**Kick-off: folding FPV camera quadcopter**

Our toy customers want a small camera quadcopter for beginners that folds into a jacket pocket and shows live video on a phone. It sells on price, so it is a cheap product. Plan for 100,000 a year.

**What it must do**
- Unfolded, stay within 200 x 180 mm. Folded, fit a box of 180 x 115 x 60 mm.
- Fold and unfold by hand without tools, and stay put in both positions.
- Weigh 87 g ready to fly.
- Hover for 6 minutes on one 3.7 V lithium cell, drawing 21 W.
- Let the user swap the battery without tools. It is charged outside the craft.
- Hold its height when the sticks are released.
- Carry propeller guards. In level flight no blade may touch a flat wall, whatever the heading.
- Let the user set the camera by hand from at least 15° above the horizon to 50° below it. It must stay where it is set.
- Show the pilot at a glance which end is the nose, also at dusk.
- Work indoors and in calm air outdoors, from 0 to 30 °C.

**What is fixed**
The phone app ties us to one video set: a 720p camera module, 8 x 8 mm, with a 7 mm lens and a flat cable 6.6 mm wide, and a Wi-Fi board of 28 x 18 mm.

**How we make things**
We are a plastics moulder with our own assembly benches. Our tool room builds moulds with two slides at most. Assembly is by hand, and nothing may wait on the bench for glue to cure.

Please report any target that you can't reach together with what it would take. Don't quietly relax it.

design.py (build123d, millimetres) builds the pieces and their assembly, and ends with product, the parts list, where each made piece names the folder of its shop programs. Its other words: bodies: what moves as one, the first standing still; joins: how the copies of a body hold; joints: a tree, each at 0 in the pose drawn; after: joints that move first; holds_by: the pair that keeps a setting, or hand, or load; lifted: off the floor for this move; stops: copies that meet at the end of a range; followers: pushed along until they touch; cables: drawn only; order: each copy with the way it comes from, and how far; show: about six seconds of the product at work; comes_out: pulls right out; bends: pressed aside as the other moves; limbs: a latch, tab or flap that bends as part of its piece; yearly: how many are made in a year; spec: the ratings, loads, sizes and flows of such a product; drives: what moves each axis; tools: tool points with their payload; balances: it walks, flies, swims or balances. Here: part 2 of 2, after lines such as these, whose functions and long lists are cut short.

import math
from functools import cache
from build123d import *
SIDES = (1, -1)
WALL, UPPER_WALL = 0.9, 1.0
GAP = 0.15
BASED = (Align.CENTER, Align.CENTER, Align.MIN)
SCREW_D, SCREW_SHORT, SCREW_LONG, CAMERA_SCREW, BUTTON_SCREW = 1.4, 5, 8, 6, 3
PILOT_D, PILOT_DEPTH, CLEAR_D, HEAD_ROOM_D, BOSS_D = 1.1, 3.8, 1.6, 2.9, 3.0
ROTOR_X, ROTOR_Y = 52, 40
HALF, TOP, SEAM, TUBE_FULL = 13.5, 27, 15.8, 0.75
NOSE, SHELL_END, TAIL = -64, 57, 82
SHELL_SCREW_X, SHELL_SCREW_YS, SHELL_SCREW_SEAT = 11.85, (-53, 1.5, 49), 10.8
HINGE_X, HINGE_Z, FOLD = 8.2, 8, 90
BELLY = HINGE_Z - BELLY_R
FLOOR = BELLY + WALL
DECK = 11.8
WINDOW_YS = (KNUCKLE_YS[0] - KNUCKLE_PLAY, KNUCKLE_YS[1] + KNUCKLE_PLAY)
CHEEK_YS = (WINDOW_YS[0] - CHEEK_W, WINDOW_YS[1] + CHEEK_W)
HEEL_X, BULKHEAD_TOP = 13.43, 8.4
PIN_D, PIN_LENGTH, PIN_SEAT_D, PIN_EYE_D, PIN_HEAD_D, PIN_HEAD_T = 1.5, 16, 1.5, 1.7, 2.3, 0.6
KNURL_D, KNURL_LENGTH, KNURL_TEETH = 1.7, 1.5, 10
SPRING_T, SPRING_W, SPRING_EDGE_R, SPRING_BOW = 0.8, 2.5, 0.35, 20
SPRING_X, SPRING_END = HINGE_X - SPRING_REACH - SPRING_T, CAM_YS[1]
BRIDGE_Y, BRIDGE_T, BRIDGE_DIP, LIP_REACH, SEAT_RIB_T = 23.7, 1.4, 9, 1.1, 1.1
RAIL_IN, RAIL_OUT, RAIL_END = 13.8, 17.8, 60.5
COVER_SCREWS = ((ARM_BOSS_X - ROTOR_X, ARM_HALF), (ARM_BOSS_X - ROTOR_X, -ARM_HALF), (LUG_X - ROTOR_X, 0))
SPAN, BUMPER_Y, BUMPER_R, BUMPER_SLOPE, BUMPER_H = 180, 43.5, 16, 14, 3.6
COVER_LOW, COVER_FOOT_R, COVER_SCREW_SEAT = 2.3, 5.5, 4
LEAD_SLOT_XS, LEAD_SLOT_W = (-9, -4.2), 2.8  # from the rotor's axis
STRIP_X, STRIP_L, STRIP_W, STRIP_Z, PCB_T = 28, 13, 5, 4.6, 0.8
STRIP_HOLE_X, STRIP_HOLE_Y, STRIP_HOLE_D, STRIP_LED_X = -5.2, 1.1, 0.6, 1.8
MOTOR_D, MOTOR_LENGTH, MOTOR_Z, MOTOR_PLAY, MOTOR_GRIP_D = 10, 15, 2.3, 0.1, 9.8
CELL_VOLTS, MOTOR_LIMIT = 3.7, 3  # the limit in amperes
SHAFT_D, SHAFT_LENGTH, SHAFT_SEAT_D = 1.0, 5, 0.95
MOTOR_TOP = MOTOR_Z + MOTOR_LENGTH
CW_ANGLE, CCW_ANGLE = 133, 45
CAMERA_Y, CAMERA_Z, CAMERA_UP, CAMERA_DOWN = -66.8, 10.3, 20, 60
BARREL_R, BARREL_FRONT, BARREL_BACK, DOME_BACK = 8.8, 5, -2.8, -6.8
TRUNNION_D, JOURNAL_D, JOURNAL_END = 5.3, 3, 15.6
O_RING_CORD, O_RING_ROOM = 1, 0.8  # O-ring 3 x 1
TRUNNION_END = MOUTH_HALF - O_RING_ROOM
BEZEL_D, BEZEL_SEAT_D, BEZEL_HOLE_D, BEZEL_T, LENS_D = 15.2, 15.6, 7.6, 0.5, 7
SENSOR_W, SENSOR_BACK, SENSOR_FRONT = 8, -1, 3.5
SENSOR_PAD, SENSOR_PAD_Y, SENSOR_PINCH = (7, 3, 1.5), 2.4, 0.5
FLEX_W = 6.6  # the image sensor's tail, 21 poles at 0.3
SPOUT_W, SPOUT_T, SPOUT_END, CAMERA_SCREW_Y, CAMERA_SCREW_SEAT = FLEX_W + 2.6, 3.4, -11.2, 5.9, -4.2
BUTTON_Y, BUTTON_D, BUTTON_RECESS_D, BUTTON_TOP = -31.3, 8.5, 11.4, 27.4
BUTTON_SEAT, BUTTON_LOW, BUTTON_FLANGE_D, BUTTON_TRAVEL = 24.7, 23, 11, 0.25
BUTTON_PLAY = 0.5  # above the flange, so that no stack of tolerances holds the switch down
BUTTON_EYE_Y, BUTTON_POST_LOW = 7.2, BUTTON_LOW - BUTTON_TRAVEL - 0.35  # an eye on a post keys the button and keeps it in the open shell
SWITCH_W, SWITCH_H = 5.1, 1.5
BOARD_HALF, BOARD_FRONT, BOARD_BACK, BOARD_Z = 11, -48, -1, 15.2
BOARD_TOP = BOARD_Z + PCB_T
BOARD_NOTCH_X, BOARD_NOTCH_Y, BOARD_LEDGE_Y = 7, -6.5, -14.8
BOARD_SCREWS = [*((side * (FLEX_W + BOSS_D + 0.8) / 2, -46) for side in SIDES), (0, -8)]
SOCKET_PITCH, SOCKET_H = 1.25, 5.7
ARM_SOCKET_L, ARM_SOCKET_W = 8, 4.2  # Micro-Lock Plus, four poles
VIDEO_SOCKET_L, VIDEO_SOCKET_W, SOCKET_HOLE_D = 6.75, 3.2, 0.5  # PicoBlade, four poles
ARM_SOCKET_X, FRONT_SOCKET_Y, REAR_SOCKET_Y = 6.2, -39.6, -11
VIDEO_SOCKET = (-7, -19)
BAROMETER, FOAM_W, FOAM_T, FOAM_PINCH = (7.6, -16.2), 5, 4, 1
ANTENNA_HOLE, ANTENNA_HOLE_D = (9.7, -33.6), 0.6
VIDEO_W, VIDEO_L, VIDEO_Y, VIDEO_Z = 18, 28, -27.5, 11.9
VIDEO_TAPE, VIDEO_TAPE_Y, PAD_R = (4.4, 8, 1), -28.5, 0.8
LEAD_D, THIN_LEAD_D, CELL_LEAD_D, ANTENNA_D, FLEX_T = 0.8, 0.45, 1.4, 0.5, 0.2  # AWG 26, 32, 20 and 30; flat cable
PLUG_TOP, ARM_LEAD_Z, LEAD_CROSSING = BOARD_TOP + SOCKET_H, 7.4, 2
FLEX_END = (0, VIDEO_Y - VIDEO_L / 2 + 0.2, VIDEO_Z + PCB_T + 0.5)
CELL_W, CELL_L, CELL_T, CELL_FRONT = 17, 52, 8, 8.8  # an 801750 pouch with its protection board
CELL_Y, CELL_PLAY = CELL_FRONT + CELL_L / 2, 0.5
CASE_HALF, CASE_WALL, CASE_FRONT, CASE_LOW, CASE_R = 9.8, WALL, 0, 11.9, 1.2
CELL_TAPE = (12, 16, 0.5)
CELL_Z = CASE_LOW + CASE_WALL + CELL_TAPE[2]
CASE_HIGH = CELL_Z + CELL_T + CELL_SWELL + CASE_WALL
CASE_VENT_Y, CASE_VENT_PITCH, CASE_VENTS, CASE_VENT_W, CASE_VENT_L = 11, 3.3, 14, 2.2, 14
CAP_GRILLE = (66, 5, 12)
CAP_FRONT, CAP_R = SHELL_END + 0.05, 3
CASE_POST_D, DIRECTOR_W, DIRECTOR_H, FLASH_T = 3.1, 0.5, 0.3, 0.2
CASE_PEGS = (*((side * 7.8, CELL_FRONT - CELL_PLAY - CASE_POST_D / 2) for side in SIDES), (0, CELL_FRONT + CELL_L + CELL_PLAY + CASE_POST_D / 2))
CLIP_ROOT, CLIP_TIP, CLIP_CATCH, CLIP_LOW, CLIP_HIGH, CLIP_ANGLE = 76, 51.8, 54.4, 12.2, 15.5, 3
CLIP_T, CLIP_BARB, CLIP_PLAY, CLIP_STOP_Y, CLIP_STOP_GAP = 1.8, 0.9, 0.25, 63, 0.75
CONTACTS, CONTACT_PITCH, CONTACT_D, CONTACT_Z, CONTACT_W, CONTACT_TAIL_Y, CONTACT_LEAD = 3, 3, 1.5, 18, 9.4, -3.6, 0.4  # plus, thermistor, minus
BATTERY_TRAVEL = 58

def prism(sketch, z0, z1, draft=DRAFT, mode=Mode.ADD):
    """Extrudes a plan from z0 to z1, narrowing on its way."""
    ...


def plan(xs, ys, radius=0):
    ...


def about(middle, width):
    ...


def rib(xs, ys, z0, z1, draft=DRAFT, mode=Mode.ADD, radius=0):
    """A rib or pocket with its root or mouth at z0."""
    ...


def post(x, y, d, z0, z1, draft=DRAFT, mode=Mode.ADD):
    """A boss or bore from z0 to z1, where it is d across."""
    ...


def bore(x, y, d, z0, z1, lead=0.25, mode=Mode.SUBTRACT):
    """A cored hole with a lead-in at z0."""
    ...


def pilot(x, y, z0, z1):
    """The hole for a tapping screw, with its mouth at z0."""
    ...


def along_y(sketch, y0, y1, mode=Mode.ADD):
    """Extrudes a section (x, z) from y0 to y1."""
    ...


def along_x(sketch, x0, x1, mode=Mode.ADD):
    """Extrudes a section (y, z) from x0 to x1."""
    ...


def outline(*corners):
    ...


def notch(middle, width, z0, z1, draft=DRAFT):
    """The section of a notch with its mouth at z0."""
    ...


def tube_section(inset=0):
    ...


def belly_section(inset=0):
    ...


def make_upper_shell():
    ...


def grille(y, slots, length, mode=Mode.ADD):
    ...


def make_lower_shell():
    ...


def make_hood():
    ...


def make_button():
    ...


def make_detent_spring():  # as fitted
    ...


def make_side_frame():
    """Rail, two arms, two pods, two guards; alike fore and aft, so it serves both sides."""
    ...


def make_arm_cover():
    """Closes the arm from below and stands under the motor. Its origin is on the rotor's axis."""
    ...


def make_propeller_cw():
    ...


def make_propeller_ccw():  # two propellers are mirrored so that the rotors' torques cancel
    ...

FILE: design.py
# Camera: z is the line of sight, x the trunnions' axis

def make_camera_front():
    face = BARREL_FRONT - BEZEL_T
    with BuildPart() as front:
        with BuildSketch(Plane.XZ):
            add(outline((LENS_D / 2 + 0.1, face), (BEZEL_SEAT_D / 2, face), (BEZEL_SEAT_D / 2, BARREL_FRONT), (BARREL_R - 0.4, BARREL_FRONT), (BARREL_R - 0.08, face), (BARREL_R, 0),
                        (BARREL_R - 0.05, BARREL_BACK), (BARREL_R - 0.8, BARREL_BACK), (BARREL_R - 1.05, BARREL_BACK + 0.3), (BARREL_R - 1.15, SENSOR_FRONT), (LENS_D / 2 + 0.4, SENSOR_FRONT), (LENS_D / 2 + 0.1, SENSOR_FRONT + 0.3)))
        revolve()
        with BuildSketch():  # trunnions
            add(outline((BARREL_R - 0.9, 0), (JOURNAL_END, 0), (JOURNAL_END, JOURNAL_D / 2 - 0.3), (JOURNAL_END - 0.3, JOURNAL_D / 2), (TRUNNION_END, JOURNAL_D / 2),
                        (TRUNNION_END, TRUNNION_D / 2 - 0.2), (TRUNNION_END - 0.2, TRUNNION_D / 2), (BARREL_R - 0.9, TRUNNION_D / 2)))
            mirror(about=Plane.YZ)
        revolve(axis=Axis.X)
        for side in SIDES:
            rib((side * (BARREL_R + 0.3), side * (TRUNNION_END - 1.1)), about(0, 2), BARREL_BACK, 1.2, mode=Mode.SUBTRACT)
            rib((side * (SENSOR_W / 2 + GAP), side * (SENSOR_W / 2 + 1.4)), about(0, 5), SENSOR_FRONT, 0.6)
            rib(about(0, BOSS_D + 0.2), (side * (SENSOR_W / 2 + GAP), side * (BARREL_R - 0.6)), SENSOR_FRONT, BARREL_BACK, radius=1)
            pilot(0, side * CAMERA_SCREW_Y, BARREL_BACK, CAMERA_SCREW_SEAT + CAMERA_SCREW + 0.7)
    return front.part


def make_camera_back():
    def dome(inset):
        depth = BARREL_BACK - DOME_BACK - inset
        with BuildPart() as body:
            post(0, 0, 2 * (BARREL_R - 0.15 - inset), BARREL_BACK, DOME_BACK + inset, 1)
            fillet(body.edges().sort_by(Axis.Z)[0], depth - 0.3)
        return body.part

    with BuildPart() as inside:
        for side in SIDES:
            post(0, side * CAMERA_SCREW_Y, HEAD_ROOM_D + 2.1, DOME_BACK, BARREL_BACK)
            rib((side * 6.4, side * BARREL_R), about(0, 2), DOME_BACK, BARREL_BACK)
        add(dome(WALL / 2), mode=Mode.INTERSECT)
    with BuildPart() as back:
        add(dome(0))
        add(dome(1.15), mode=Mode.SUBTRACT)
        add(inside.part)
        rib(about(0, SPOUT_W), about(0, SPOUT_T + 0.08), DOME_BACK + WALL / 2, SPOUT_END)
        rib(about(0, FLEX_W + 0.6), about(0, 1.15), DOME_BACK + 1.3, SPOUT_END, mode=Mode.SUBTRACT)
        rib(about(0, SENSOR_PAD[0] - 1.4), (SENSOR_PAD_Y - 0.9, SENSOR_PAD_Y + 1.3), DOME_BACK + WALL / 2, SENSOR_BACK - SENSOR_PAD[2] + SENSOR_PINCH)
        for side in SIDES:
            rib((side * 6.5, side * (BARREL_R - 1.2)), about(0, 1.8), BARREL_BACK, BARREL_BACK + 1, 6)
            post(0, side * CAMERA_SCREW_Y, HEAD_ROOM_D, DOME_BACK - 1, CAMERA_SCREW_SEAT, mode=Mode.SUBTRACT)
            bore(0, side * CAMERA_SCREW_Y, CLEAR_D, CAMERA_SCREW_SEAT, BARREL_BACK, 0.15)
    return back.part


def make_bezel():
    with BuildPart() as bezel:
        with BuildSketch():
            Circle(BEZEL_D / 2)
            Circle(BEZEL_HOLE_D / 2, mode=Mode.SUBTRACT)
        extrude(amount=BEZEL_T)
    return bezel.part


# Battery module

def cap_plan(inset=0):
    with BuildSketch() as sketch:
        add(plan(about(0, 2 * (HALF + 0.3 - inset)), (CAP_FRONT + inset, TAIL - inset)))
        fillet(sketch.vertices().group_by(Axis.Y)[-1], CAP_R - inset)
    return sketch.sketch


def clip_plan(side, nose):
    """The pinch arm, or its nose with the barb."""
    outer, inner, step = HALF - 0.1, HALF - 0.1 - CLIP_T, HALF - WALL - 0.2
    if nose:
        corners = ((outer, CAP_FRONT + 0.3), (step, CAP_FRONT + 0.3), (step, CLIP_CATCH), (step + CLIP_BARB, CLIP_CATCH), (step + CLIP_BARB, CLIP_CATCH - 0.5), (step - 0.2, CLIP_TIP),
                   (step - 1.15, CLIP_TIP), (step - 1.3, CAP_FRONT + 1.4), (inner + 0.1, CAP_FRONT + 3), (outer, CAP_FRONT + 3))
    else:
        corners = ((outer, CAP_FRONT + 0.3), (inner, CAP_FRONT + 0.3), (inner, CLIP_ROOT + 0.5), (outer, CLIP_ROOT + 0.5))
    return outline(*((side * x, y) for x, y in corners))


def case_vents(z0, z1, taped=0):
    """Slots that let the cell's heat out; none where its tape lies."""
    for y in (CASE_VENT_Y + k * CASE_VENT_PITCH for k in range(CASE_VENTS)):
        if not taped or abs(y - CELL_Y) > (taped + CASE_VENT_W) / 2:
            rib(about(0, CASE_VENT_L), about(y, CASE_VENT_W), z0, z1, 3, Mode.SUBTRACT, 0.8)


def weld_section(face, outward, welded):
    """On a wall whose inner face is at face: the energy director, or the flash that it gives."""
    if welded:
        return plan((face - outward * FLASH_T, face + outward * FLASH_T), (SEAM - DIRECTOR_W * DIRECTOR_H / 2 / FLASH_T, SEAM))
    middle = face + outward * WALL / 2
    return outline(*((x, SEAM) for x in about(middle, DIRECTOR_W)), (middle, SEAM + DIRECTOR_H))


@cache
def tray_room():
    with BuildPart() as room:
        along_y(belly_section(WALL), CAP_FRONT, TAIL)
        prism(cap_plan(WALL), SEAM, BELLY, mode=Mode.INTERSECT)
        for side in SIDES:
            rib((side * (CASE_HALF - CASE_WALL - 0.25), side * 20), (SHELL_END - 5, CLIP_ROOT + 1.6), BELLY, SEAM, mode=Mode.SUBTRACT)
        rib(about(0, 2 * (CASE_HALF - CASE_WALL)), (CASE_FRONT + CASE_WALL, CASE_PEGS[2][1]), SEAM, CASE_LOW + CASE_WALL)
    return room.part


def battery_tray(welded):
    """As moulded, energy directors stand on its rim; welded, they have melted into a bead of flash inside the seam."""
    floor = CASE_LOW + CASE_WALL
    with BuildPart() as tray:
        along_y(belly_section(), CAP_FRONT, TAIL)
        prism(cap_plan(), SEAM, BELLY, mode=Mode.INTERSECT)
        for side in SIDES:
            rib((side * (CASE_HALF - 0.15), side * 20), (SHELL_END - 5, CLIP_ROOT + 0.15), BELLY, SEAM, mode=Mode.SUBTRACT)
        rib(about(0, 2 * CASE_HALF), (CASE_FRONT, CAP_FRONT + 2), SEAM, CASE_LOW, radius=CASE_R)
        add(tray_room(), mode=Mode.SUBTRACT)
        along_x(outline((CASE_FRONT - 1, CASE_LOW + 1.5), (CASE_FRONT - 1, CASE_LOW - 1), (CASE_FRONT + 1.5, CASE_LOW - 1)), -HALF, HALF, Mode.SUBTRACT)  # lead-in
        case_vents(CASE_LOW, floor, CELL_TAPE[1])
        grille(*CAP_GRILLE, Mode.SUBTRACT)
        for side in SIDES:  # pinch clips with their overtravel stops and grip ribs, and ribs under the socket
            prism(clip_plan(side, False), CLIP_HIGH, HINGE_Z)
            prism(clip_plan(side, True), CLIP_HIGH, CLIP_LOW)
            rib((side * (CASE_HALF + CLIP_STOP_GAP), side * (HALF - 1)), about(CLIP_STOP_Y, 1.4), CLIP_HIGH, CLIP_LOW)
            for k in range(4):
                post(side * (HALF - 0.45), RAIL_END + 2.5 + 1.8 * k, 1.1, CLIP_HIGH, HINGE_Z + 1)
            rib(about(side * CONTACT_PITCH, WALL + 0.1), (CASE_FRONT + 0.5, CASE_FRONT + 4), floor, SEAM)
        for x, y in CASE_PEGS:  # they locate the lid and end the cell's pocket
            post(x, y, CASE_POST_D - 0.7, floor if y < SHELL_END else FLOOR, SEAM)
            post(x, y, 1.1, SEAM, SEAM + 1.5, 2)
        for side in SIDES:
            along_y(weld_section(side * (CASE_HALF - CASE_WALL), side, welded), CASE_FRONT + 2 * CASE_R, CAP_FRONT)
        along_x(weld_section(TAIL - WALL, 1, welded), *about(0, 2 * (HALF - CAP_R)))
    return tray.part


def make_battery_tray():
    return battery_tray(welded=True)


@cache
def lid_room():
    with BuildPart() as room:
        along_y(tube_section(WALL), CAP_FRONT, TAIL)
        prism(cap_plan(WALL + 0.05), SEAM - 1, TOP, mode=Mode.INTERSECT)
        rib(about(0, 2 * (CASE_HALF - CASE_WALL)), (CASE_FRONT + CASE_WALL, CAP_FRONT + 2), SEAM, CASE_HIGH - CASE_WALL)
        for x, y in CASE_PEGS:
            post(x, y, CASE_POST_D, TOP, SEAM, mode=Mode.SUBTRACT)
    return room.part


def make_battery_lid():
    with BuildPart() as lid:
        rib(about(0, 2 * CASE_HALF), (CASE_FRONT, CAP_FRONT + 2), SEAM, CASE_HIGH, radius=CASE_R)
        chamfer(lid.faces().sort_by(Axis.Z)[-1].edges(), 0.4)
        with BuildPart():
            along_y(tube_section(), CAP_FRONT, TAIL)
            prism(cap_plan(), SEAM, TOP + 1, mode=Mode.INTERSECT)
        add(lid_room(), mode=Mode.SUBTRACT)
        add(socket_notch(), mode=Mode.SUBTRACT)
        case_vents(CASE_HIGH, CASE_HIGH - CASE_WALL)
        for side in SIDES:  # ribs behind the socket's flange
            rib((side * (CONTACT_W / 2 + 0.1), side * (CONTACT_W / 2 + 1.3)), (CASE_FRONT + CASE_WALL + 1.1, CASE_FRONT + 3.5), CASE_HIGH - 0.5, SEAM + 0.5)
        for x, y in CASE_PEGS:
            bore(x, y, 1.3, SEAM, SEAM + 2, 0.15)
    return lid.part


@cache
def socket_notch():
    with BuildPart() as cutter:
        along_y(notch(0, CONTACT_W + 0.25, SEAM - 1, 2 * CONTACT_Z - SEAM + 0.05), CASE_FRONT - 0.5, CASE_FRONT + CASE_WALL + 0.5)
    return cutter.part


# Boards and pads

def board_corners():
    left = [(BOARD_HALF, BOARD_FRONT), (BOARD_HALF, BOARD_NOTCH_Y), (BOARD_NOTCH_X, BOARD_NOTCH_Y), (BOARD_NOTCH_X, BOARD_BACK)]
    return left + [(-x, y) for x, y in left[::-1]]


def board_outline():
    with BuildSketch() as sketch:
        add(outline(*board_corners()))
        fillet(sketch.vertices(), 1)
    return sketch.sketch


ARM_SOCKETS = [Pos(side * ARM_SOCKET_X, y) * Rot(0, 0, 90 - 90 * side) for y in (FRONT_SOCKET_Y, REAR_SOCKET_Y) for side in SIDES]
VIDEO_SOCKET_PLACE = Pos(*VIDEO_SOCKET) * Rot(0, 0, 90)


def make_flight_board():
    with BuildPart() as board:
        with BuildSketch():
            add(board_outline())
            with Locations(*BOARD_SCREWS):
                Circle(CLEAR_D / 2, mode=Mode.SUBTRACT)
            with Locations(VIDEO_SOCKET_PLACE), GridLocations(SOCKET_PITCH, 0, 4, 1):
                Circle(SOCKET_HOLE_D / 2, mode=Mode.SUBTRACT)
            with Locations((0, CONTACT_TAIL_Y)), GridLocations(CONTACT_PITCH, 0, CONTACTS, 1):
                Circle(CONTACT_D / 2 + 0.1, mode=Mode.SUBTRACT)
            with Locations(ANTENNA_HOLE):
                Circle(ANTENNA_HOLE_D / 2, mode=Mode.SUBTRACT)
        extrude(amount=PCB_T)
    return board.part


def light_strip():
    with BuildPart() as strip:
        with BuildSketch():
            RectangleRounded(STRIP_L, STRIP_W, 0.5)
            with Locations(*((STRIP_HOLE_X, side * STRIP_HOLE_Y) for side in SIDES)):
                Circle(STRIP_HOLE_D / 2, mode=Mode.SUBTRACT)
        extrude(amount=PCB_T)
    return strip.part


def make_front_light():
    return light_strip()


def make_rear_light():
    return light_strip()


def pad(width, length, thickness):
    with BuildPart() as part:
        with BuildSketch():
            RectangleRounded(width, length, PAD_R)
        extrude(amount=thickness)
    return part.part


def make_barometer_pad():
    return pad(FOAM_W, FOAM_W, FOAM_T)


def make_sensor_pad():
    return pad(*SENSOR_PAD)


def make_video_tape():
    return pad(*VIDEO_TAPE)


def make_cell_tape():
    return pad(*CELL_TAPE)


# Bought parts

def screw(length, head_d=2.7):
    with BuildPart() as part:
        with BuildSketch(Plane.XZ):
            flange = [(head_d / 2, 0), (head_d / 2, 0.35), (1.35, 0.35)] if head_d > 2.7 else [(1.35, 0)]
            add(outline((0, -length), (0.15, -length), (SCREW_D / 2, 1.1 - length), (SCREW_D / 2, 0), *flange, (1.35, 0.65), (0.95, 1.15), (0, 1.15)))
        revolve()
        with Locations((0, 0, 1.15)):
            for turn in (0, 90):
                Box(1.4, 0.35, 1.1, rotation=(0, 0, turn), mode=Mode.SUBTRACT)
    return part.part


def make_short_screw():
    return screw(SCREW_SHORT)


def make_long_screw():
    return screw(SCREW_LONG)


def make_camera_screw():
    return screw(CAMERA_SCREW)


def make_button_screw():
    return screw(BUTTON_SCREW, 4.5)


def make_hinge_pin():
    with BuildPart() as pin:
        post(0, 0, PIN_D, 0, PIN_LENGTH, 0)
        chamfer(pin.edges().sort_by(Axis.Z)[-1], 0.3)
        post(0, 0, PIN_HEAD_D, 0, -PIN_HEAD_T, 0)
        with BuildSketch():
            with PolarLocations(0, KNURL_TEETH):
                add(outline((KNURL_D / 2, 0), (PIN_D / 2 - 0.05, 0.15), (PIN_D / 2 - 0.05, -0.15)))
        extrude(amount=KNURL_LENGTH)
    return pin.part


def make_o_ring():
    with BuildPart() as ring:
        Torus((JOURNAL_D + O_RING_CORD) / 2, O_RING_CORD / 2)
    return ring.part


def make_motor():
    with BuildPart() as can:
        post(0, 0, MOTOR_D, 0, MOTOR_LENGTH, 0)
        chamfer(can.edges().filter_by(GeomType.CIRCLE), 0.3)
        post(0, 0, SHAFT_D + 0.04, MOTOR_LENGTH, 1, 0, Mode.SUBTRACT)
    return can.part


def make_motor_shaft():
    with BuildPart() as shaft:
        post(0, 0, SHAFT_D, 1, MOTOR_LENGTH + SHAFT_LENGTH, 0)
        chamfer(shaft.edges().sort_by(Axis.Z)[-1], 0.1)
    return shaft.part


def make_image_sensor():
    with BuildPart() as sensor:
        rib(about(0, SENSOR_W), about(0, SENSOR_W), SENSOR_BACK, SENSOR_FRONT, 0, radius=0.6)
        post(0, 0, LENS_D, SENSOR_FRONT, BARREL_FRONT + 0.2, 0)
        post(0, 0, LENS_D - 1.8, BARREL_FRONT + 0.2, BARREL_FRONT - 0.4, 35, Mode.SUBTRACT)
        with Locations((0, 0, BARREL_FRONT - 0.4 - 4.5)):
            cap = Sphere(5.1, arc_size1=60, align=None, mode=Mode.PRIVATE)
        add(cap)
    return sensor.part


def make_video_board():
    with BuildPart() as board:
        rib(about(0, VIDEO_W), about(0, VIDEO_L), 0, PCB_T, 0, radius=1)
        for xs, ys, height in ((about(0, FLEX_W + 1.2), (-13.8, -10.8), 1), ((-4, 4), (-8, 0), 0.9), ((-3, 7), (3, 12), 1.1), ((5.2, 7.7), (-6, -2.8), 0.7), ((-7.7, -5.2), (-7, -4), 1)):
            rib(xs, ys, PCB_T, PCB_T + height, 0)
    return board.part


def connector(length, width):
    """Header and its keyed plug, mated."""
    with BuildPart() as part:
        rib(about(0, length), about(0, width), 0, 4.2, 0)
        rib(about(0, length - 1), about(0, width - 0.8), 4.2, SOCKET_H, 0)
        rib(about(0, 2.5), (width / 2 - 0.5, width / 2), 4.2, SOCKET_H - 0.5, 0)
    return part.part


def make_lead_connector():
    return connector(ARM_SOCKET_L, ARM_SOCKET_W)


def make_video_connector():
    with BuildPart() as part:
        add(connector(VIDEO_SOCKET_L, VIDEO_SOCKET_W))
        for k in range(4):
            post((k - 1.5) * SOCKET_PITCH, 0, 0.4, 0, -PCB_T - 0.8, 0)
    return part.part


def make_switch():
    with BuildPart() as case:
        rib(about(0, SWITCH_W), about(0, SWITCH_W), 0, SWITCH_H - 0.3, 0, radius=0.8)
        post(0, 0, 2.1, SWITCH_H, 0.4, 0, Mode.SUBTRACT)
    return case.part


def make_switch_plunger():
    with BuildPart() as plunger:
        post(0, 0, 2, 0.4 + BUTTON_TRAVEL, SWITCH_H, 0)
    return plunger.part


def make_cell():
    with BuildPart() as cell:
        along_y(plan(about(0, CELL_W), (0, CELL_T), 1.8), *about(0, CELL_L))
    return cell.part


def contact_places(y):
    return Locations(*(Plane(((k - 1) * CONTACT_PITCH, y, CONTACT_Z), z_dir=(0, 1, 0)) for k in range(CONTACTS)))


def make_battery_plug():
    with BuildPart() as plug:
        rib(about(0, CONTACT_W), (CONTACT_TAIL_Y - 1.6, CASE_FRONT - 0.3), BOARD_TOP, 2 * CONTACT_Z - BOARD_TOP, 0)
        with contact_places(CASE_FRONT - 0.3):
            Cylinder(CONTACT_D / 2, 2.8, align=BASED)
        with contact_places(CASE_FRONT + 2.5):
            Cone(CONTACT_D / 2, CONTACT_D / 2 - CONTACT_LEAD, 0.6, align=BASED)
        for k in range(CONTACTS):
            post((k - 1) * CONTACT_PITCH, CONTACT_TAIL_Y, CONTACT_D, BOARD_TOP, BOARD_Z - 0.8, 0)
    return plug.part


def make_battery_socket():
    with BuildPart() as socket:
        high = 2 * CONTACT_Z - SEAM
        rib(about(0, CONTACT_W), (CASE_FRONT, CASE_FRONT + 4.2), SEAM, high, 0)
        rib(about(0, CONTACT_W + 2), (CASE_FRONT + CASE_WALL + 0.1, CASE_FRONT + CASE_WALL + 1.05), SEAM, high, 0)
        with contact_places(CASE_FRONT):
            Cylinder(CONTACT_D / 2, 3.5, align=BASED, mode=Mode.SUBTRACT)
            Cone(CONTACT_D / 2 + CONTACT_LEAD, CONTACT_D / 2, 0.6, align=BASED, mode=Mode.SUBTRACT)
    return socket.part


# Places

CORNERS = {"front left": (1, -1), "front right": (-1, -1), "rear left": (1, 1), "rear right": (-1, 1)}
SPIN = {name: side * end for name, (side, end) in CORNERS.items()}  # 1 is anticlockwise from above
PODS = {name: Pos(side * ROTOR_X, end * ROTOR_Y) * Rot(0, 0, 90 - 90 * side) for name, (side, end) in CORNERS.items()}
CAMERA = Pos(0, CAMERA_Y, CAMERA_Z) * Rot(90 - CAMERA_UP, 0, 0)
STRIP = Pos(STRIP_X - ROTOR_X, 0, STRIP_Z + PCB_T) * Rot(180, 0, 0)
FROM_BELOW = Rot(180, 0, 0)

if __name__ == "__main__":
    frame, cover, pin, spring, o_ring = make_side_frame(), make_arm_cover(), make_hinge_pin(), make_detent_spring(), make_o_ring()
    motor, shaft, cw, ccw = make_motor(), make_motor_shaft(), make_propeller_cw(), make_propeller_ccw()
    front_light, rear_light, lead_connector = make_front_light(), make_rear_light(), make_lead_connector()
    short_screw, long_screw, camera_screw = make_short_screw(), make_long_screw(), make_camera_screw()
    assembly = Compound(children=[
        Location() * make_lower_shell(),  # Lower shell-1
        Location() * make_upper_shell(),  # Upper shell-1
        Location() * make_hood(),  # Hood-1
        Pos(0, BUTTON_Y) * make_button(),  # Button-1
        Pos(0, BUTTON_Y + BUTTON_EYE_Y, BUTTON_POST_LOW) * FROM_BELOW * make_button_screw(),  # Button screw-1
        *[Rot(0, 0, turn) * frame for turn in (0, 180)],  # Side frame
        *[pod * cover for pod in PODS.values()],  # Arm cover
        *[pod * Pos(0, 0, MOTOR_Z) * motor for pod in PODS.values()],  # Motor
        *[pod * Pos(0, 0, MOTOR_Z) * shaft for pod in PODS.values()],  # Motor shaft
        PODS["front left"] * Rot(0, 0, CW_ANGLE) * cw,  # Front propeller CW-1
        PODS["front right"] * Rot(0, 0, CCW_ANGLE) * ccw,  # Front propeller CCW-1
        PODS["rear left"] * Rot(0, 0, CCW_ANGLE) * ccw,  # Rear propeller CCW-1
        PODS["rear right"] * Rot(0, 0, CW_ANGLE) * cw,  # Rear propeller CW-1
        *[PODS[name] * STRIP * front_light for name in ("front left", "front right")],  # Front light
        *[PODS[name] * STRIP * rear_light for name in ("rear left", "rear right")],  # Rear light
        *[pod * Pos(x, y, COVER_SCREW_SEAT) * FROM_BELOW * short_screw for pod in PODS.values() for x, y in COVER_SCREWS],  # Cover screw
        *[Pos(side * HINGE_X, end * (CHEEK_YS[1] - 0.04), HINGE_Z) * Rot(90 * end, 0, 0) * pin for side, end in CORNERS.values()],  # Hinge pin
        *[Rot(0, 0, turn) * Pos(SPRING_X + SPRING_T / 2, 0, HINGE_Z) * spring for turn in (0, 180)],  # Detent spring
        Pos(0, VIDEO_TAPE_Y, VIDEO_Z - VIDEO_TAPE[2]) * make_video_tape(),  # Video tape-1
        Pos(0, VIDEO_Y, VIDEO_Z) * make_video_board(),  # Video board-1
        Pos(0, 0, BOARD_Z) * make_flight_board(),  # Flight board-1
        *[Pos(x, y, BOARD_TOP) * short_screw for x, y in BOARD_SCREWS],  # Board screw
        *[Pos(0, 0, BOARD_TOP) * place * lead_connector for place in ARM_SOCKETS],  # Lead connector
        Pos(0, 0, BOARD_TOP) * VIDEO_SOCKET_PLACE * make_video_connector(),  # Video connector-1
        Location() * make_battery_plug(),  # Battery plug-1
        Pos(0, BUTTON_Y, BOARD_TOP) * make_switch(),  # Switch-1
        Pos(0, BUTTON_Y, BOARD_TOP) * make_switch_plunger(),  # Switch plunger-1
        Pos(*BAROMETER, BOARD_TOP) * make_barometer_pad(),  # Barometer pad-1
        *[Pos(side * SHELL_SCREW_X, y, SHELL_SCREW_SEAT) * FROM_BELOW * long_screw for y in SHELL_SCREW_YS for side in SIDES],  # Shell screw
        CAMERA * make_camera_front(),  # Camera front-1
        CAMERA * make_camera_back(),  # Camera back-1
        CAMERA * make_image_sensor(),  # Image sensor-1
        CAMERA * Pos(0, SENSOR_PAD_Y, SENSOR_BACK - SENSOR_PAD[2]) * make_sensor_pad(),  # Sensor pad-1
        CAMERA * Pos(0, 0, BARREL_FRONT - BEZEL_T) * make_bezel(),  # Bezel-1
        *[CAMERA * Pos(0, side * CAMERA_SCREW_Y, CAMERA_SCREW_SEAT) * FROM_BELOW * camera_screw for side in SIDES],  # Camera screw
        *[CAMERA * Pos(side * (TRUNNION_END + O_RING_ROOM / 2), 0, 0) * Rot(0, 90, 0) * o_ring for side in SIDES],  # O-ring
        Location() * make_battery_tray(),  # Battery tray-1
        Location() * make_battery_lid(),  # Battery lid-1
        Pos(0, CELL_Y, CELL_Z - CELL_TAPE[2]) * make_cell_tape(),  # Cell tape-1
        Pos(0, CELL_Y, CELL_Z) * make_cell(),  # Cell-1
        Location() * make_battery_socket(),  # Battery socket-1
    ])


def made(folder, material="ABS", finish="#1e1e20 plastic", **more):
    return {"folder": folder, "material": material, "finish": finish, **more}


def copies(name, count, first=1):
    return [f"{name}-{k}" for k in range(first, first + count)]


def arm_parts(k):
    """What is screwed under arm k, counted as in CORNERS."""
    return [f"Arm cover-{k}", f"Motor-{k}", LIGHTS[k - 1], *copies("Cover screw", 3, 3 * k - 2)]


# Leads. A route is its corners; each is rounded, and the leads of a bundle keep their places in it.

def rounded_route(corners, radius):
    """Points and headings along a route of straights and arcs."""
    corners = [Vector(corner) for corner in corners]
    ways = [(b - a).normalized() for a, b in zip(corners, corners[1:])]
    route = [(corners[0], ways[0])]
    for corner, before, after in zip(corners[1:], ways, ways[1:]):
        turn = math.radians(before.get_angle(after))
        reach = radius * math.tan(turn / 2)
        middle = corner + (after - before).normalized() * radius * (1 / math.cos(turn / 2) - 1)
        for point, way in ((corner - before * reach, before), (middle, (before + after).normalized()), (corner + after * reach, after)):
            if (point - route[-1][0]).length > 0.3:
                route.append((point, way))
    if (corners[-1] - route[-1][0]).length < 0.3:
        route.pop()
    return route + [(corners[-1], ways[-1])]


def lead(d, colour, corners, body_at, radius=None):
    route = rounded_route(corners, radius or 3.5 * d)
    return {"d": d, "finish": f"{colour} plastic", "through": [[body_at(point), list(point), list(way)] for point, way in route]}


def beside(corners, start):
    """The corners of a lead that runs beside the route, from start on, as far as the last bend."""
    corners, own = [Vector(corner) for corner in corners], [Vector(start)]
    ways = [(b - a).normalized() for a, b in zip(corners, corners[1:])]
    for corner, before, after in zip(corners[1:], ways, ways[1:]):
        own.append(own[-1] + before * ((corner - own[-1]).dot(before + after) / before.dot(before + after)))
    return [tuple(point) for point in own]


def arm_leads(name):
    """Motor and light leads of one arm: along its channel, through the knuckle's fork under the pin, where folding only slackens them, and up to their plug."""
    side, end = CORNERS[name]
    y, under_pin, lane_x, high = end * ROTOR_Y, HINGE_Z - 2.2, 1.1, PLUG_TOP + 2.4
    socket_y = REAR_SOCKET_Y if end > 0 else FRONT_SOCKET_Y
    route = [(RAIL_OUT, y, ARM_LEAD_Z), (HALF, y, ARM_LEAD_Z), (HINGE_X + 1, y, under_pin), (lane_x, y, under_pin)]
    if end < 0:
        rise = BOARD_FRONT - 2.6
        route += [(lane_x, -WINDOW_YS[1], BULKHEAD_TOP + 1.6), (lane_x, rise, BULKHEAD_TOP + 1.6), (ARM_SOCKET_X, rise, VIDEO_Z + 1), (ARM_SOCKET_X, rise, high), (ARM_SOCKET_X, socket_y, high)]
    else:
        rise = (BOARD_NOTCH_X + 1.8, BOARD_NOTCH_Y + 2.8)
        route += [(lane_x, BRIDGE_Y + 5, BRIDGE_DIP + 1.2), (lane_x, 3, BRIDGE_DIP + 1.2), (*rise, DECK - 0.6), (*rise, PLUG_TOP - 1.5), (ARM_SOCKET_X, rise[1], high)]
    colours = ("red", "blue") if SPIN[name] < 0 else ("white", "black")
    leads = []
    for pole, (colour, across, level) in enumerate(zip((*colours, "orange", "green"), (1, -1, 1, -1), (-1, -1, 1, 1))):
        d, other = (LEAD_D, THIN_LEAD_D)[::-level]
        lane, z = y + across * LEAD_D * 0.53, ARM_LEAD_Z + level * other * 0.53
        if level < 0:  # out of the motor's end cap, between the cover's pads
            low = WALL + LEAD_D / 2 + 0.1
            first = [(ROTOR_X + 1.5, lane, MOTOR_Z), (ROTOR_X - 1, lane, low), (ROTOR_X - MOTOR_D / 2 - 1.1, lane, low), (ROTOR_X + LEAD_SLOT_XS[0], lane, z)]
        else:  # orange, the plus, goes to the strip's square pad; on the left it passes over the green lead to reach it
            hole = (STRIP_X + STRIP_HOLE_X, y - side * across * STRIP_HOLE_Y)
            first = [(*hole, STRIP_Z + PCB_T), (*hole, z + (LEAD_CROSSING if side == across == 1 else 0))]
        pin = (ARM_SOCKET_X + (pole - 1.5) * SOCKET_PITCH, socket_y)
        run, top = beside(route, (RAIL_OUT, lane, z))[1:], PLUG_TOP + 3.6 * d
        fan = [(pin[0], run[-1][1], top)] if end > 0 else []
        corners = [*first, *run, *fan, (*pin, top), (*pin, PLUG_TOP)]
        leads.append(lead(d, colour, [(side * x, y_, z_) for x, y_, z_ in corners],
                          lambda point: f"{name.split()[1]} frame" if abs(point.X) > HINGE_X + 3 and abs(point.Y - y) < 2 and point.Z < DECK else "fuselage"))
    return leads

def video_leads():
    x, wall, high = VIDEO_SOCKET[0], -BOARD_HALF - 0.6, PLUG_TOP + 1.9
    for pole, colour in enumerate(("red", "black", "yellow", "white")):
        y, z = VIDEO_SOCKET[1] + (pole - 1.5) * SOCKET_PITCH, VIDEO_Z + PCB_T / 2
        yield lead(THIN_LEAD_D, colour, [(-VIDEO_W / 2, y, z), (wall, y, z), (wall, y, SEAM + 3), (x - 2.6, y, high), (x, y, high), (x, y, PLUG_TOP)], on_fuselage)


def on_fuselage(_):
    return "fuselage"


cables = [
    *(one for name in CORNERS for one in arm_leads(name)),
    *video_leads(),
    *(lead(d, colour, [(pole * CONTACT_PITCH, y, CONTACT_Z) for y in (CASE_FRONT + 4.2, CELL_FRONT)], lambda _: "battery")
      for pole, d, colour in ((1, CELL_LEAD_D, "red"), (0, THIN_LEAD_D, "yellow"), (-1, CELL_LEAD_D, "black"))),
    # the image sensor's flat cable, with a loop for the tilt; drawn by its thickness
    lead(FLEX_T, "orange", [*((CAMERA * Pos(0, 0, z)).position for z in (SENSOR_BACK, SPOUT_END - 3)), (0, -53.2, 21), (0, -50, 21), (0, -49.8, FLEX_END[2]), FLEX_END],
         lambda point: "camera" if point.Z < CAMERA_Z and point.Y < -54.5 else "fuselage", 1.5),
    # quarter-wave wire antennas of the radio and of the video board
    lead(ANTENNA_D, "grey", [(*ANTENNA_HOLE, BOARD_TOP), (*ANTENNA_HOLE, 21), (4, -22, 21), (1.5, -8, 22)], on_fuselage),
    lead(ANTENNA_D, "grey", [(3.5, VIDEO_Y + VIDEO_L / 2, VIDEO_Z + PCB_T / 2), (3.5, -11, VIDEO_Z + PCB_T / 2), (3, -9, FLOOR + 1), (3, 12, FLOOR + 1)], on_fuselage),
]

LIGHTS = ["Front light-1", "Front light-2", "Rear light-1", "Rear light-2"]
PROPELLERS = ["Front propeller CW-1", "Front propeller CCW-1", "Rear propeller CCW-1", "Rear propeller CW-1"]
FRAMES = {"left": (1, "Side frame-1", (1, 3)), "right": (-1, "Side frame-2", (2, 4))}
CAMERA_PARTS = ["Camera front-1", "Camera back-1", "Image sensor-1", "Sensor pad-1", "Bezel-1", *copies("Camera screw", 2), *copies("O-ring", 2)]
CONNECTORS = [*copies("Lead connector", 4), "Video connector-1", "Battery plug-1"]
GOLD = "#d4a445"
MOTOR = "brushed coreless motor 1015, 3.7 V 3 A, 0.41 ohm, 50000 rpm unloaded, 1 mm shaft"
SWITCH = "tactile switch 5.1 x 5.1 x 1.5, 3.4 N, 12 V 50 mA"
SIGHT = list((CAMERA * Pos(0, 0, 1)).position - CAMERA.position)
BEHIND = [-v for v in SIGHT]
UP, DOWN = [0, 0, 1], [0, 0, -1]


def rotors(turns):
    return {f"{name} rotor": way * 360 * turns for name, way in SPIN.items()}


def frame_steps(name):
    _, frame_copy, arms = FRAMES[name]
    steps = [{"put": [frame_copy]}]
    for k in arms:
        steps += [{"put": [f"Motor-{k}", f"Motor shaft-{k}"], "from": DOWN, "travel": 24},
                  {"group": f"cover {k}", "steps": [{"put": [f"Arm cover-{k}"]}, {"put": [LIGHTS[k - 1]], "from": UP, "travel": 6}]},
                  {"put": [f"@cover {k}"], "from": DOWN, "travel": 10},
                  {"put": copies("Cover screw", 3, 3 * k - 2), "from": DOWN, "travel": 10}]
    return steps


product = {
    "name": "Folding FPV camera quadcopter",
    "yearly": 100000,
    "pieces": {
        "Lower shell": made("lower_shell"),
        "Upper shell": made("upper_shell", finish="#38383a plastic"),
        "Hood": made("hood", finish=f"{GOLD} paint"),
        "Button": made("button", finish="#38383a plastic"),
        "Side frame": made("side_frame", "PC"),  # a high-heat polycarbonate (softening at about 160 C), since it seats the motors
        "Arm cover": made("arm_cover", "PP"),
        "Front propeller CW": made("propeller_cw", "PP", f"{GOLD} plastic"),
        "Front propeller CCW": made("propeller_ccw", "PP", f"{GOLD} plastic"),
        "Rear propeller CW": made("propeller_cw", "PP"),
        "Rear propeller CCW": made("propeller_ccw", "PP"),
        "Camera front": made("camera_front"),
        "Camera back": made("camera_back"),
        "Bezel": made("bezel", "PC", "#2a2a2c plastic"),
        "Battery tray": made("battery_tray", set=True),
        "Battery lid": made("battery_lid", finish="#38383a plastic"),
        "Detent spring": made("detent_spring", "stainless spring steel 301", "stainless steel", flexible=True),
        "Flight board": made("flight_board", "FR4", "green plastic"),
        "Front light": made("front_light", "FR4", "white plastic"),
        "Rear light": made("rear_light", "FR4", "white plastic"),
        "Barometer pad": made("barometer_pad", "foam", "dark grey foam"),
        "Sensor pad": made("sensor_pad", "foam", "dark grey foam"),
        "Video tape": made("video_tape", "foam", "white foam"),
        "Cell tape": made("cell_tape", "foam", "white foam"),
        "Motor": {"bought": MOTOR, "material": "steel", "finish": "blackened steel", "grams": 5.1},
        "Motor shaft": {"bought": MOTOR, "material": "steel", "finish": "steel", "grams": 0.12},
        "Cell": {"bought": "lithium polymer cell 801750, 3.7 V 500 mAh 25C, 52 long with protection board and thermistor", "finish": "aluminium", "grams": 12},
        "Battery socket": {"bought": "battery socket, 3 poles at 3 mm, 15 A", "material": "PA6", "finish": "white plastic", "grams": 0.35},
        "Battery plug": {"bought": "right-angle battery plug for boards, 3 poles at 3 mm, 15 A", "material": "PA6", "finish": "white plastic", "grams": 0.4},
        "Lead connector": {"bought": "Micro-Lock Plus 1.25 mm connector, 4 poles, 3.6 A on two poles with AWG 26, header with keyed plug", "material": "PA6", "finish": "#ece6d2 plastic", "grams": 0.2},
        "Video connector": {"bought": "PicoBlade 1.25 mm connector, 4 poles, 1 A, header with keyed plug", "material": "PA6", "finish": "#ece6d2 plastic", "grams": 0.13},
        "Switch": {"bought": SWITCH, "finish": "steel", "grams": 0.06},
        "Switch plunger": {"bought": SWITCH, "finish": "brass", "grams": 0.01},
        "Image sensor": {"bought": "720p camera module 8 x 8 with lens and 21-pole flat cable 6.6 wide, 2.8 V 0.1 W", "finish": "#0c0c14 plastic", "grams": 0.5},
        "Video board": {"bought": "Wi-Fi FPV video module 28 x 18, 3.7 V 0.9 W", "material": "FR4", "finish": "#14306a plastic", "grams": 1.8},
        "Hinge pin": {"bought": "headed hinge pin 1.5 x 16, head 2.3, straight knurl 1.7 under the head", "material": "stainless steel", "finish": "stainless steel", "grams": 0.24},
        "O-ring": {"bought": "ORING 3x1", "material": "rubber NBR", "finish": "black rubber"},
        "Cover screw": {"bought": "TAPPING 1.4x5"},
        "Board screw": {"bought": "TAPPING 1.4x5"},
        "Camera screw": {"bought": "TAPPING 1.4x6"},
        "Shell screw": {"bought": "TAPPING 1.4x8"},
        "Button screw": {"bought": "washer-head tapping screw PWA 1.4 x 3", "material": "steel", "finish": "zinc steel", "grams": 0.09,
                         "threads": [{"male": True, "d": SCREW_D, "pitch": -0.5, "from": [0, 0, 0], "to": [0, 0, -BUTTON_SCREW]}]},
    },
    "bodies": {
        "fuselage": ["Lower shell-1"],
        **{f"{name} frame": [frame_copy, *(part for k in arms for part in arm_parts(k))] for name, (_, frame_copy, arms) in FRAMES.items()},
        **{f"{name} propeller": [f"Motor shaft-{k}", PROPELLERS[k - 1]] for k, name in enumerate(CORNERS, 1)},
        "camera": CAMERA_PARTS,
        "button": ["Button-1"],
        "plunger": ["Switch plunger-1"],
        "battery": ["Battery tray-1", "Battery lid-1", "Cell-1", "Cell tape-1", "Battery socket-1"],
    },
    "joins": [
        *([pin_copy, "Lower shell-1", "press"] for pin_copy in copies("Hinge pin", 4)),
        *([f"Motor-{k}", frame_copy, "press"] for _, frame_copy, arms in FRAMES.values() for k in arms),
        *([prop, f"Motor shaft-{k}", "press"] for k, prop in enumerate(PROPELLERS, 1)),
        *([part, "Flight board-1", "solder"] for part in (*CONNECTORS, "Switch-1")),
        ["Hood-1", "Lower shell-1", "press"],
        ["Video tape-1", "Lower shell-1", "glue"], ["Video board-1", "Video tape-1", "glue"],
        ["Cell tape-1", "Battery tray-1", "glue"], ["Cell-1", "Cell tape-1", "glue"],
        ["Battery lid-1", "Battery tray-1", "weld"],  # ultrasonic, with the horn on the tray's floor; the tray is moulded with energy directors
        ["Bezel-1", "Camera front-1", "glue"], ["Sensor pad-1", "Image sensor-1", "glue"],
        ["Barometer pad-1", "Upper shell-1", "glue"],  # adhesive on its top only, so that the barometer's vent stays free
    ],
    "joints": [
        *({"name": f"{name} fold", "type": "hinge", "on": "fuselage", "moves": f"{name} frame", "at": [side * HINGE_X, 0, HINGE_Z], "axis": [0, side, 0],
           "range": [0, FOLD], "holds_by": [f"Detent spring-{k}", frame_copy], "lifted": True} for k, (name, (side, frame_copy, _)) in enumerate(FRAMES.items(), 1)),
        *({"name": f"{name} rotor", "type": "hinge", "on": f"{name.split()[1]} frame", "moves": f"{name} propeller",
           "at": [side * ROTOR_X, end * ROTOR_Y, MOTOR_TOP], "axis": UP} for name, (side, end) in CORNERS.items()),
        {"name": "camera tilt", "type": "hinge", "on": "fuselage", "moves": "camera", "at": [0, CAMERA_Y, CAMERA_Z], "axis": [1, 0, 0],
         "range": [0, CAMERA_UP + CAMERA_DOWN], "holds_by": ["O-ring-1", "Hood-1"]},
        {"name": "power button", "type": "slide", "on": "fuselage", "moves": "button", "at": [0, BUTTON_Y, BUTTON_TOP], "axis": DOWN,
         "range": [-BUTTON_PLAY, BUTTON_TRAVEL], "holds_by": "hand"},
        {"name": "switch", "type": "slide", "on": "fuselage", "moves": "plunger", "at": [0, BUTTON_Y, BOARD_TOP + SWITCH_H], "axis": DOWN, "range": [0, BUTTON_TRAVEL]},
        {"name": "battery slide", "type": "slide", "on": "fuselage", "moves": "battery", "at": [0, SHELL_END, SEAM], "axis": [0, 1, 0], "range": [0, BATTERY_TRAVEL],
         "comes_out": True, "after": {f"{name} clip": CLIP_ANGLE for name in FRAMES}, "holds_by": ["Battery tray-1", "Lower shell-1"]},
    ],
    "followers": [{"joint": "switch", "between": ["Switch plunger-1", "Button-1"], "toward": -1}],
    "limbs": [{"name": f"{name} clip", "of": "Battery tray-1", "at": [side * (HALF - 0.1 - CLIP_T / 2), CLIP_ROOT, CLIP_LOW], "axis": [0, 0, -side], "range": [0, CLIP_ANGLE],
               "box": [[min(side * (CASE_HALF + 0.4), side * (HALF + 1)), CLIP_TIP - 1, HINGE_Z - 1], [max(side * (CASE_HALF + 0.4), side * (HALF + 1)), CLIP_ROOT - 0.3, SEAM]]}
              for name, (side, _, _) in FRAMES.items()],
    "stops": [
        *({"joint": f"{name} fold", "at": at, "between": [frame_copy, "Lower shell-1"]} for name, (_, frame_copy, _) in FRAMES.items() for at in (0, FOLD)),
        {"joint": "camera tilt", "at": 0, "between": ["Camera back-1", "Lower shell-1"]},
        {"joint": "camera tilt", "at": CAMERA_UP + CAMERA_DOWN, "between": ["Camera back-1", "Upper shell-1"]},
        {"joint": "power button", "at": -BUTTON_PLAY, "between": ["Button-1", "Upper shell-1"]},
        {"joint": "switch", "at": BUTTON_TRAVEL, "between": ["Switch plunger-1", "Switch-1"]},
        {"joint": "battery slide", "at": 0, "between": ["Battery tray-1", "Lower shell-1"]},
    ],
    "bends": [list(pair) for pair in zip(copies("Detent spring", 2), copies("Side frame", 2))],
    # Direct drive at 0.71 mN m an ampere, for 98 g and 4% of download, with 55 mohm in cell and plug and 70 mohm in each channel.
    # Hovering: 16,050 rpm, 1.46 mN m, 2.06 A at 73% duty; the winding loses 1.7 W cold and 2.3 W warm, and the can settles some 65 K over the air.
    # Full throttle with warm windings: 142 g of thrust at 4.0 V, 135 g at 3.7 V (18,900 rpm, 2.85 A) and 126 g at 3.5 V.
    # The controller reads each motor's shunt, holds it to 3 A (the peak), and stops all four when one stays at that limit at a low duty for 0.1 s: a blocked rotor.
    "drives": [{"joint": f"{name} rotor", "by": [f"Motor-{k}", f"Motor shaft-{k}"], "rated": 0.00146, "peak": 0.002, "speed": 114000, "brake": False}
               for k, name in enumerate(CORNERS, 1)],
    "tools": [{"on": "Image sensor-1", "at": list((CAMERA * Pos(0, 0, BARREL_FRONT)).position), "payload_kg": 0}],
    "balances": True,
    # Rails. VBAT: the cell, 3.7 V, 6.4 A hovering and 12.3 A at most, through the battery plug J1 (15 A). +3V0: regulator U5, 40 mA, for controller, gyro, barometer and radio.
    # The middle pole of J1 carries the cell's thermistor: the controller lands the craft at 55 C, and the charger waits until the cell is cool.
    # Motors (3 A each): VBAT, low-side transistors Q1 to Q4 (5 A) with 3 A freewheel diodes and 10 mohm shunts, on poles 1 and 2 of J2 to J5 (3.6 A); red and blue leads clockwise, white and black anticlockwise.
    # Lights (10 mA each): VBAT and Q5 in front, Q6 behind, on poles 3 and 4 of the same plugs.
    # Video board (0.25 A): VBAT through the high-side switch Q7, ground and two serial lines on J6; it feeds the image sensor by the flat cable.
    # The button SW1 wakes and stops the controller; pull-downs on all gates keep the motors off while it sleeps. There are no brakes, encoders or fans.
    "cables": cables,
    "order": [
        {"put": ["Lower shell-1"]},
        *({"put": [f"Detent spring-{k}"], "path": [[side * (LIP_REACH + 0.05), 0, 0], [0, 0, 12]]} for k, side in enumerate(SIDES, 1)),  # sprung in under the bridges' lips
        *(step for name, (side, _, _) in FRAMES.items() for step in ({"group": name, "steps": frame_steps(name)}, {"put": [f"@{name}"], "from": [side, 0, 0], "travel": 20})),
        {"put": copies("Hinge pin", 2), "from": [0, -1, 0], "travel": 38},  # pressed until their heads seat; they come out by their tips, which stand proud of the inner cheeks
        {"put": copies("Hinge pin", 2, 3), "from": [0, 1, 0], "travel": 28},
        {"put": ["Video tape-1"], "from": UP, "travel": 10},
        {"put": ["Video board-1"], "from": UP, "travel": 10},
        {"group": "nose", "steps": [
            {"put": ["Hood-1"]},
            {"group": "camera", "steps": [
                {"put": ["Camera front-1"]}, {"put": ["Image sensor-1"], "from": BEHIND, "travel": 12},
                {"put": ["Sensor pad-1"], "from": BEHIND, "travel": 5}, {"put": ["Camera back-1"], "from": BEHIND, "travel": 8},
                {"put": copies("Camera screw", 2), "from": BEHIND, "travel": 12}, {"put": ["Bezel-1"], "from": SIGHT, "travel": 5},
                {"put": ["O-ring-1"], "from": [1, 0, 0], "travel": 6}, {"put": ["O-ring-2"], "from": [-1, 0, 0], "travel": 6}]},
            {"put": ["@camera"], "from": [0, 1, 0], "travel": 20}]},
        {"put": ["@nose"], "from": [0, -1, 0], "travel": 15},  # onto its pegs; the flat cable is latched into the video board now, while that lies open
        {"group": "board", "steps": [{"put": ["Flight board-1"]}, {"put": ["Switch-1", "Switch plunger-1"], "from": UP, "travel": 5},
                                     {"put": CONNECTORS, "from": UP, "travel": 8}]},
        {"put": ["@board"], "from": UP, "travel": 10},
        {"put": copies("Board screw", len(BOARD_SCREWS)), "from": UP, "travel": 15},
        {"group": "top", "steps": [{"put": ["Upper shell-1"]}, {"put": ["Button-1", "Barometer pad-1"], "from": DOWN, "travel": 15},
                                   {"put": ["Button screw-1"], "from": DOWN, "travel": 15}]},
        {"put": ["@top"], "from": UP, "travel": 15},
        {"put": copies("Shell screw", 6), "from": DOWN, "travel": 20},
        {"put": PROPELLERS, "from": UP, "travel": 10},
        {"group": "battery", "steps": [{"put": ["Battery tray-1"]}, {"put": ["Cell tape-1"], "from": UP, "travel": 8}, {"put": ["Cell-1"], "from": UP, "travel": 8},
                                       {"put": ["Battery socket-1"], "from": UP, "travel": 8}, {"put": ["Battery lid-1"], "from": UP, "travel": 10}]},
        {"put": ["@battery"], "from": [0, 1, 0], "travel": BATTERY_TRAVEL + 2},
    ],
    "show": [
        {"move": {"left fold": FOLD, "right fold": FOLD}, "seconds": 1},
        {"move": {"left fold": 0, "right fold": 0}, "seconds": 1},
        {"move": {"power button": BUTTON_TRAVEL}, "seconds": 0.2},
        {"move": {"power button": 0}, "light": True, "seconds": 0.2},
        {"move": {"camera tilt": CAMERA_UP + CAMERA_DOWN, **rotors(2)}, "seconds": 1.2},
        {"move": {"camera tilt": CAMERA_UP, **rotors(12)}, "seconds": 2.6, "steady": True},
    ],
    "spec": {"size": [SPAN, 160, None], "grams": 87, "volts": CELL_VOLTS, "watts": 21, "run_hours": 0.1},
}
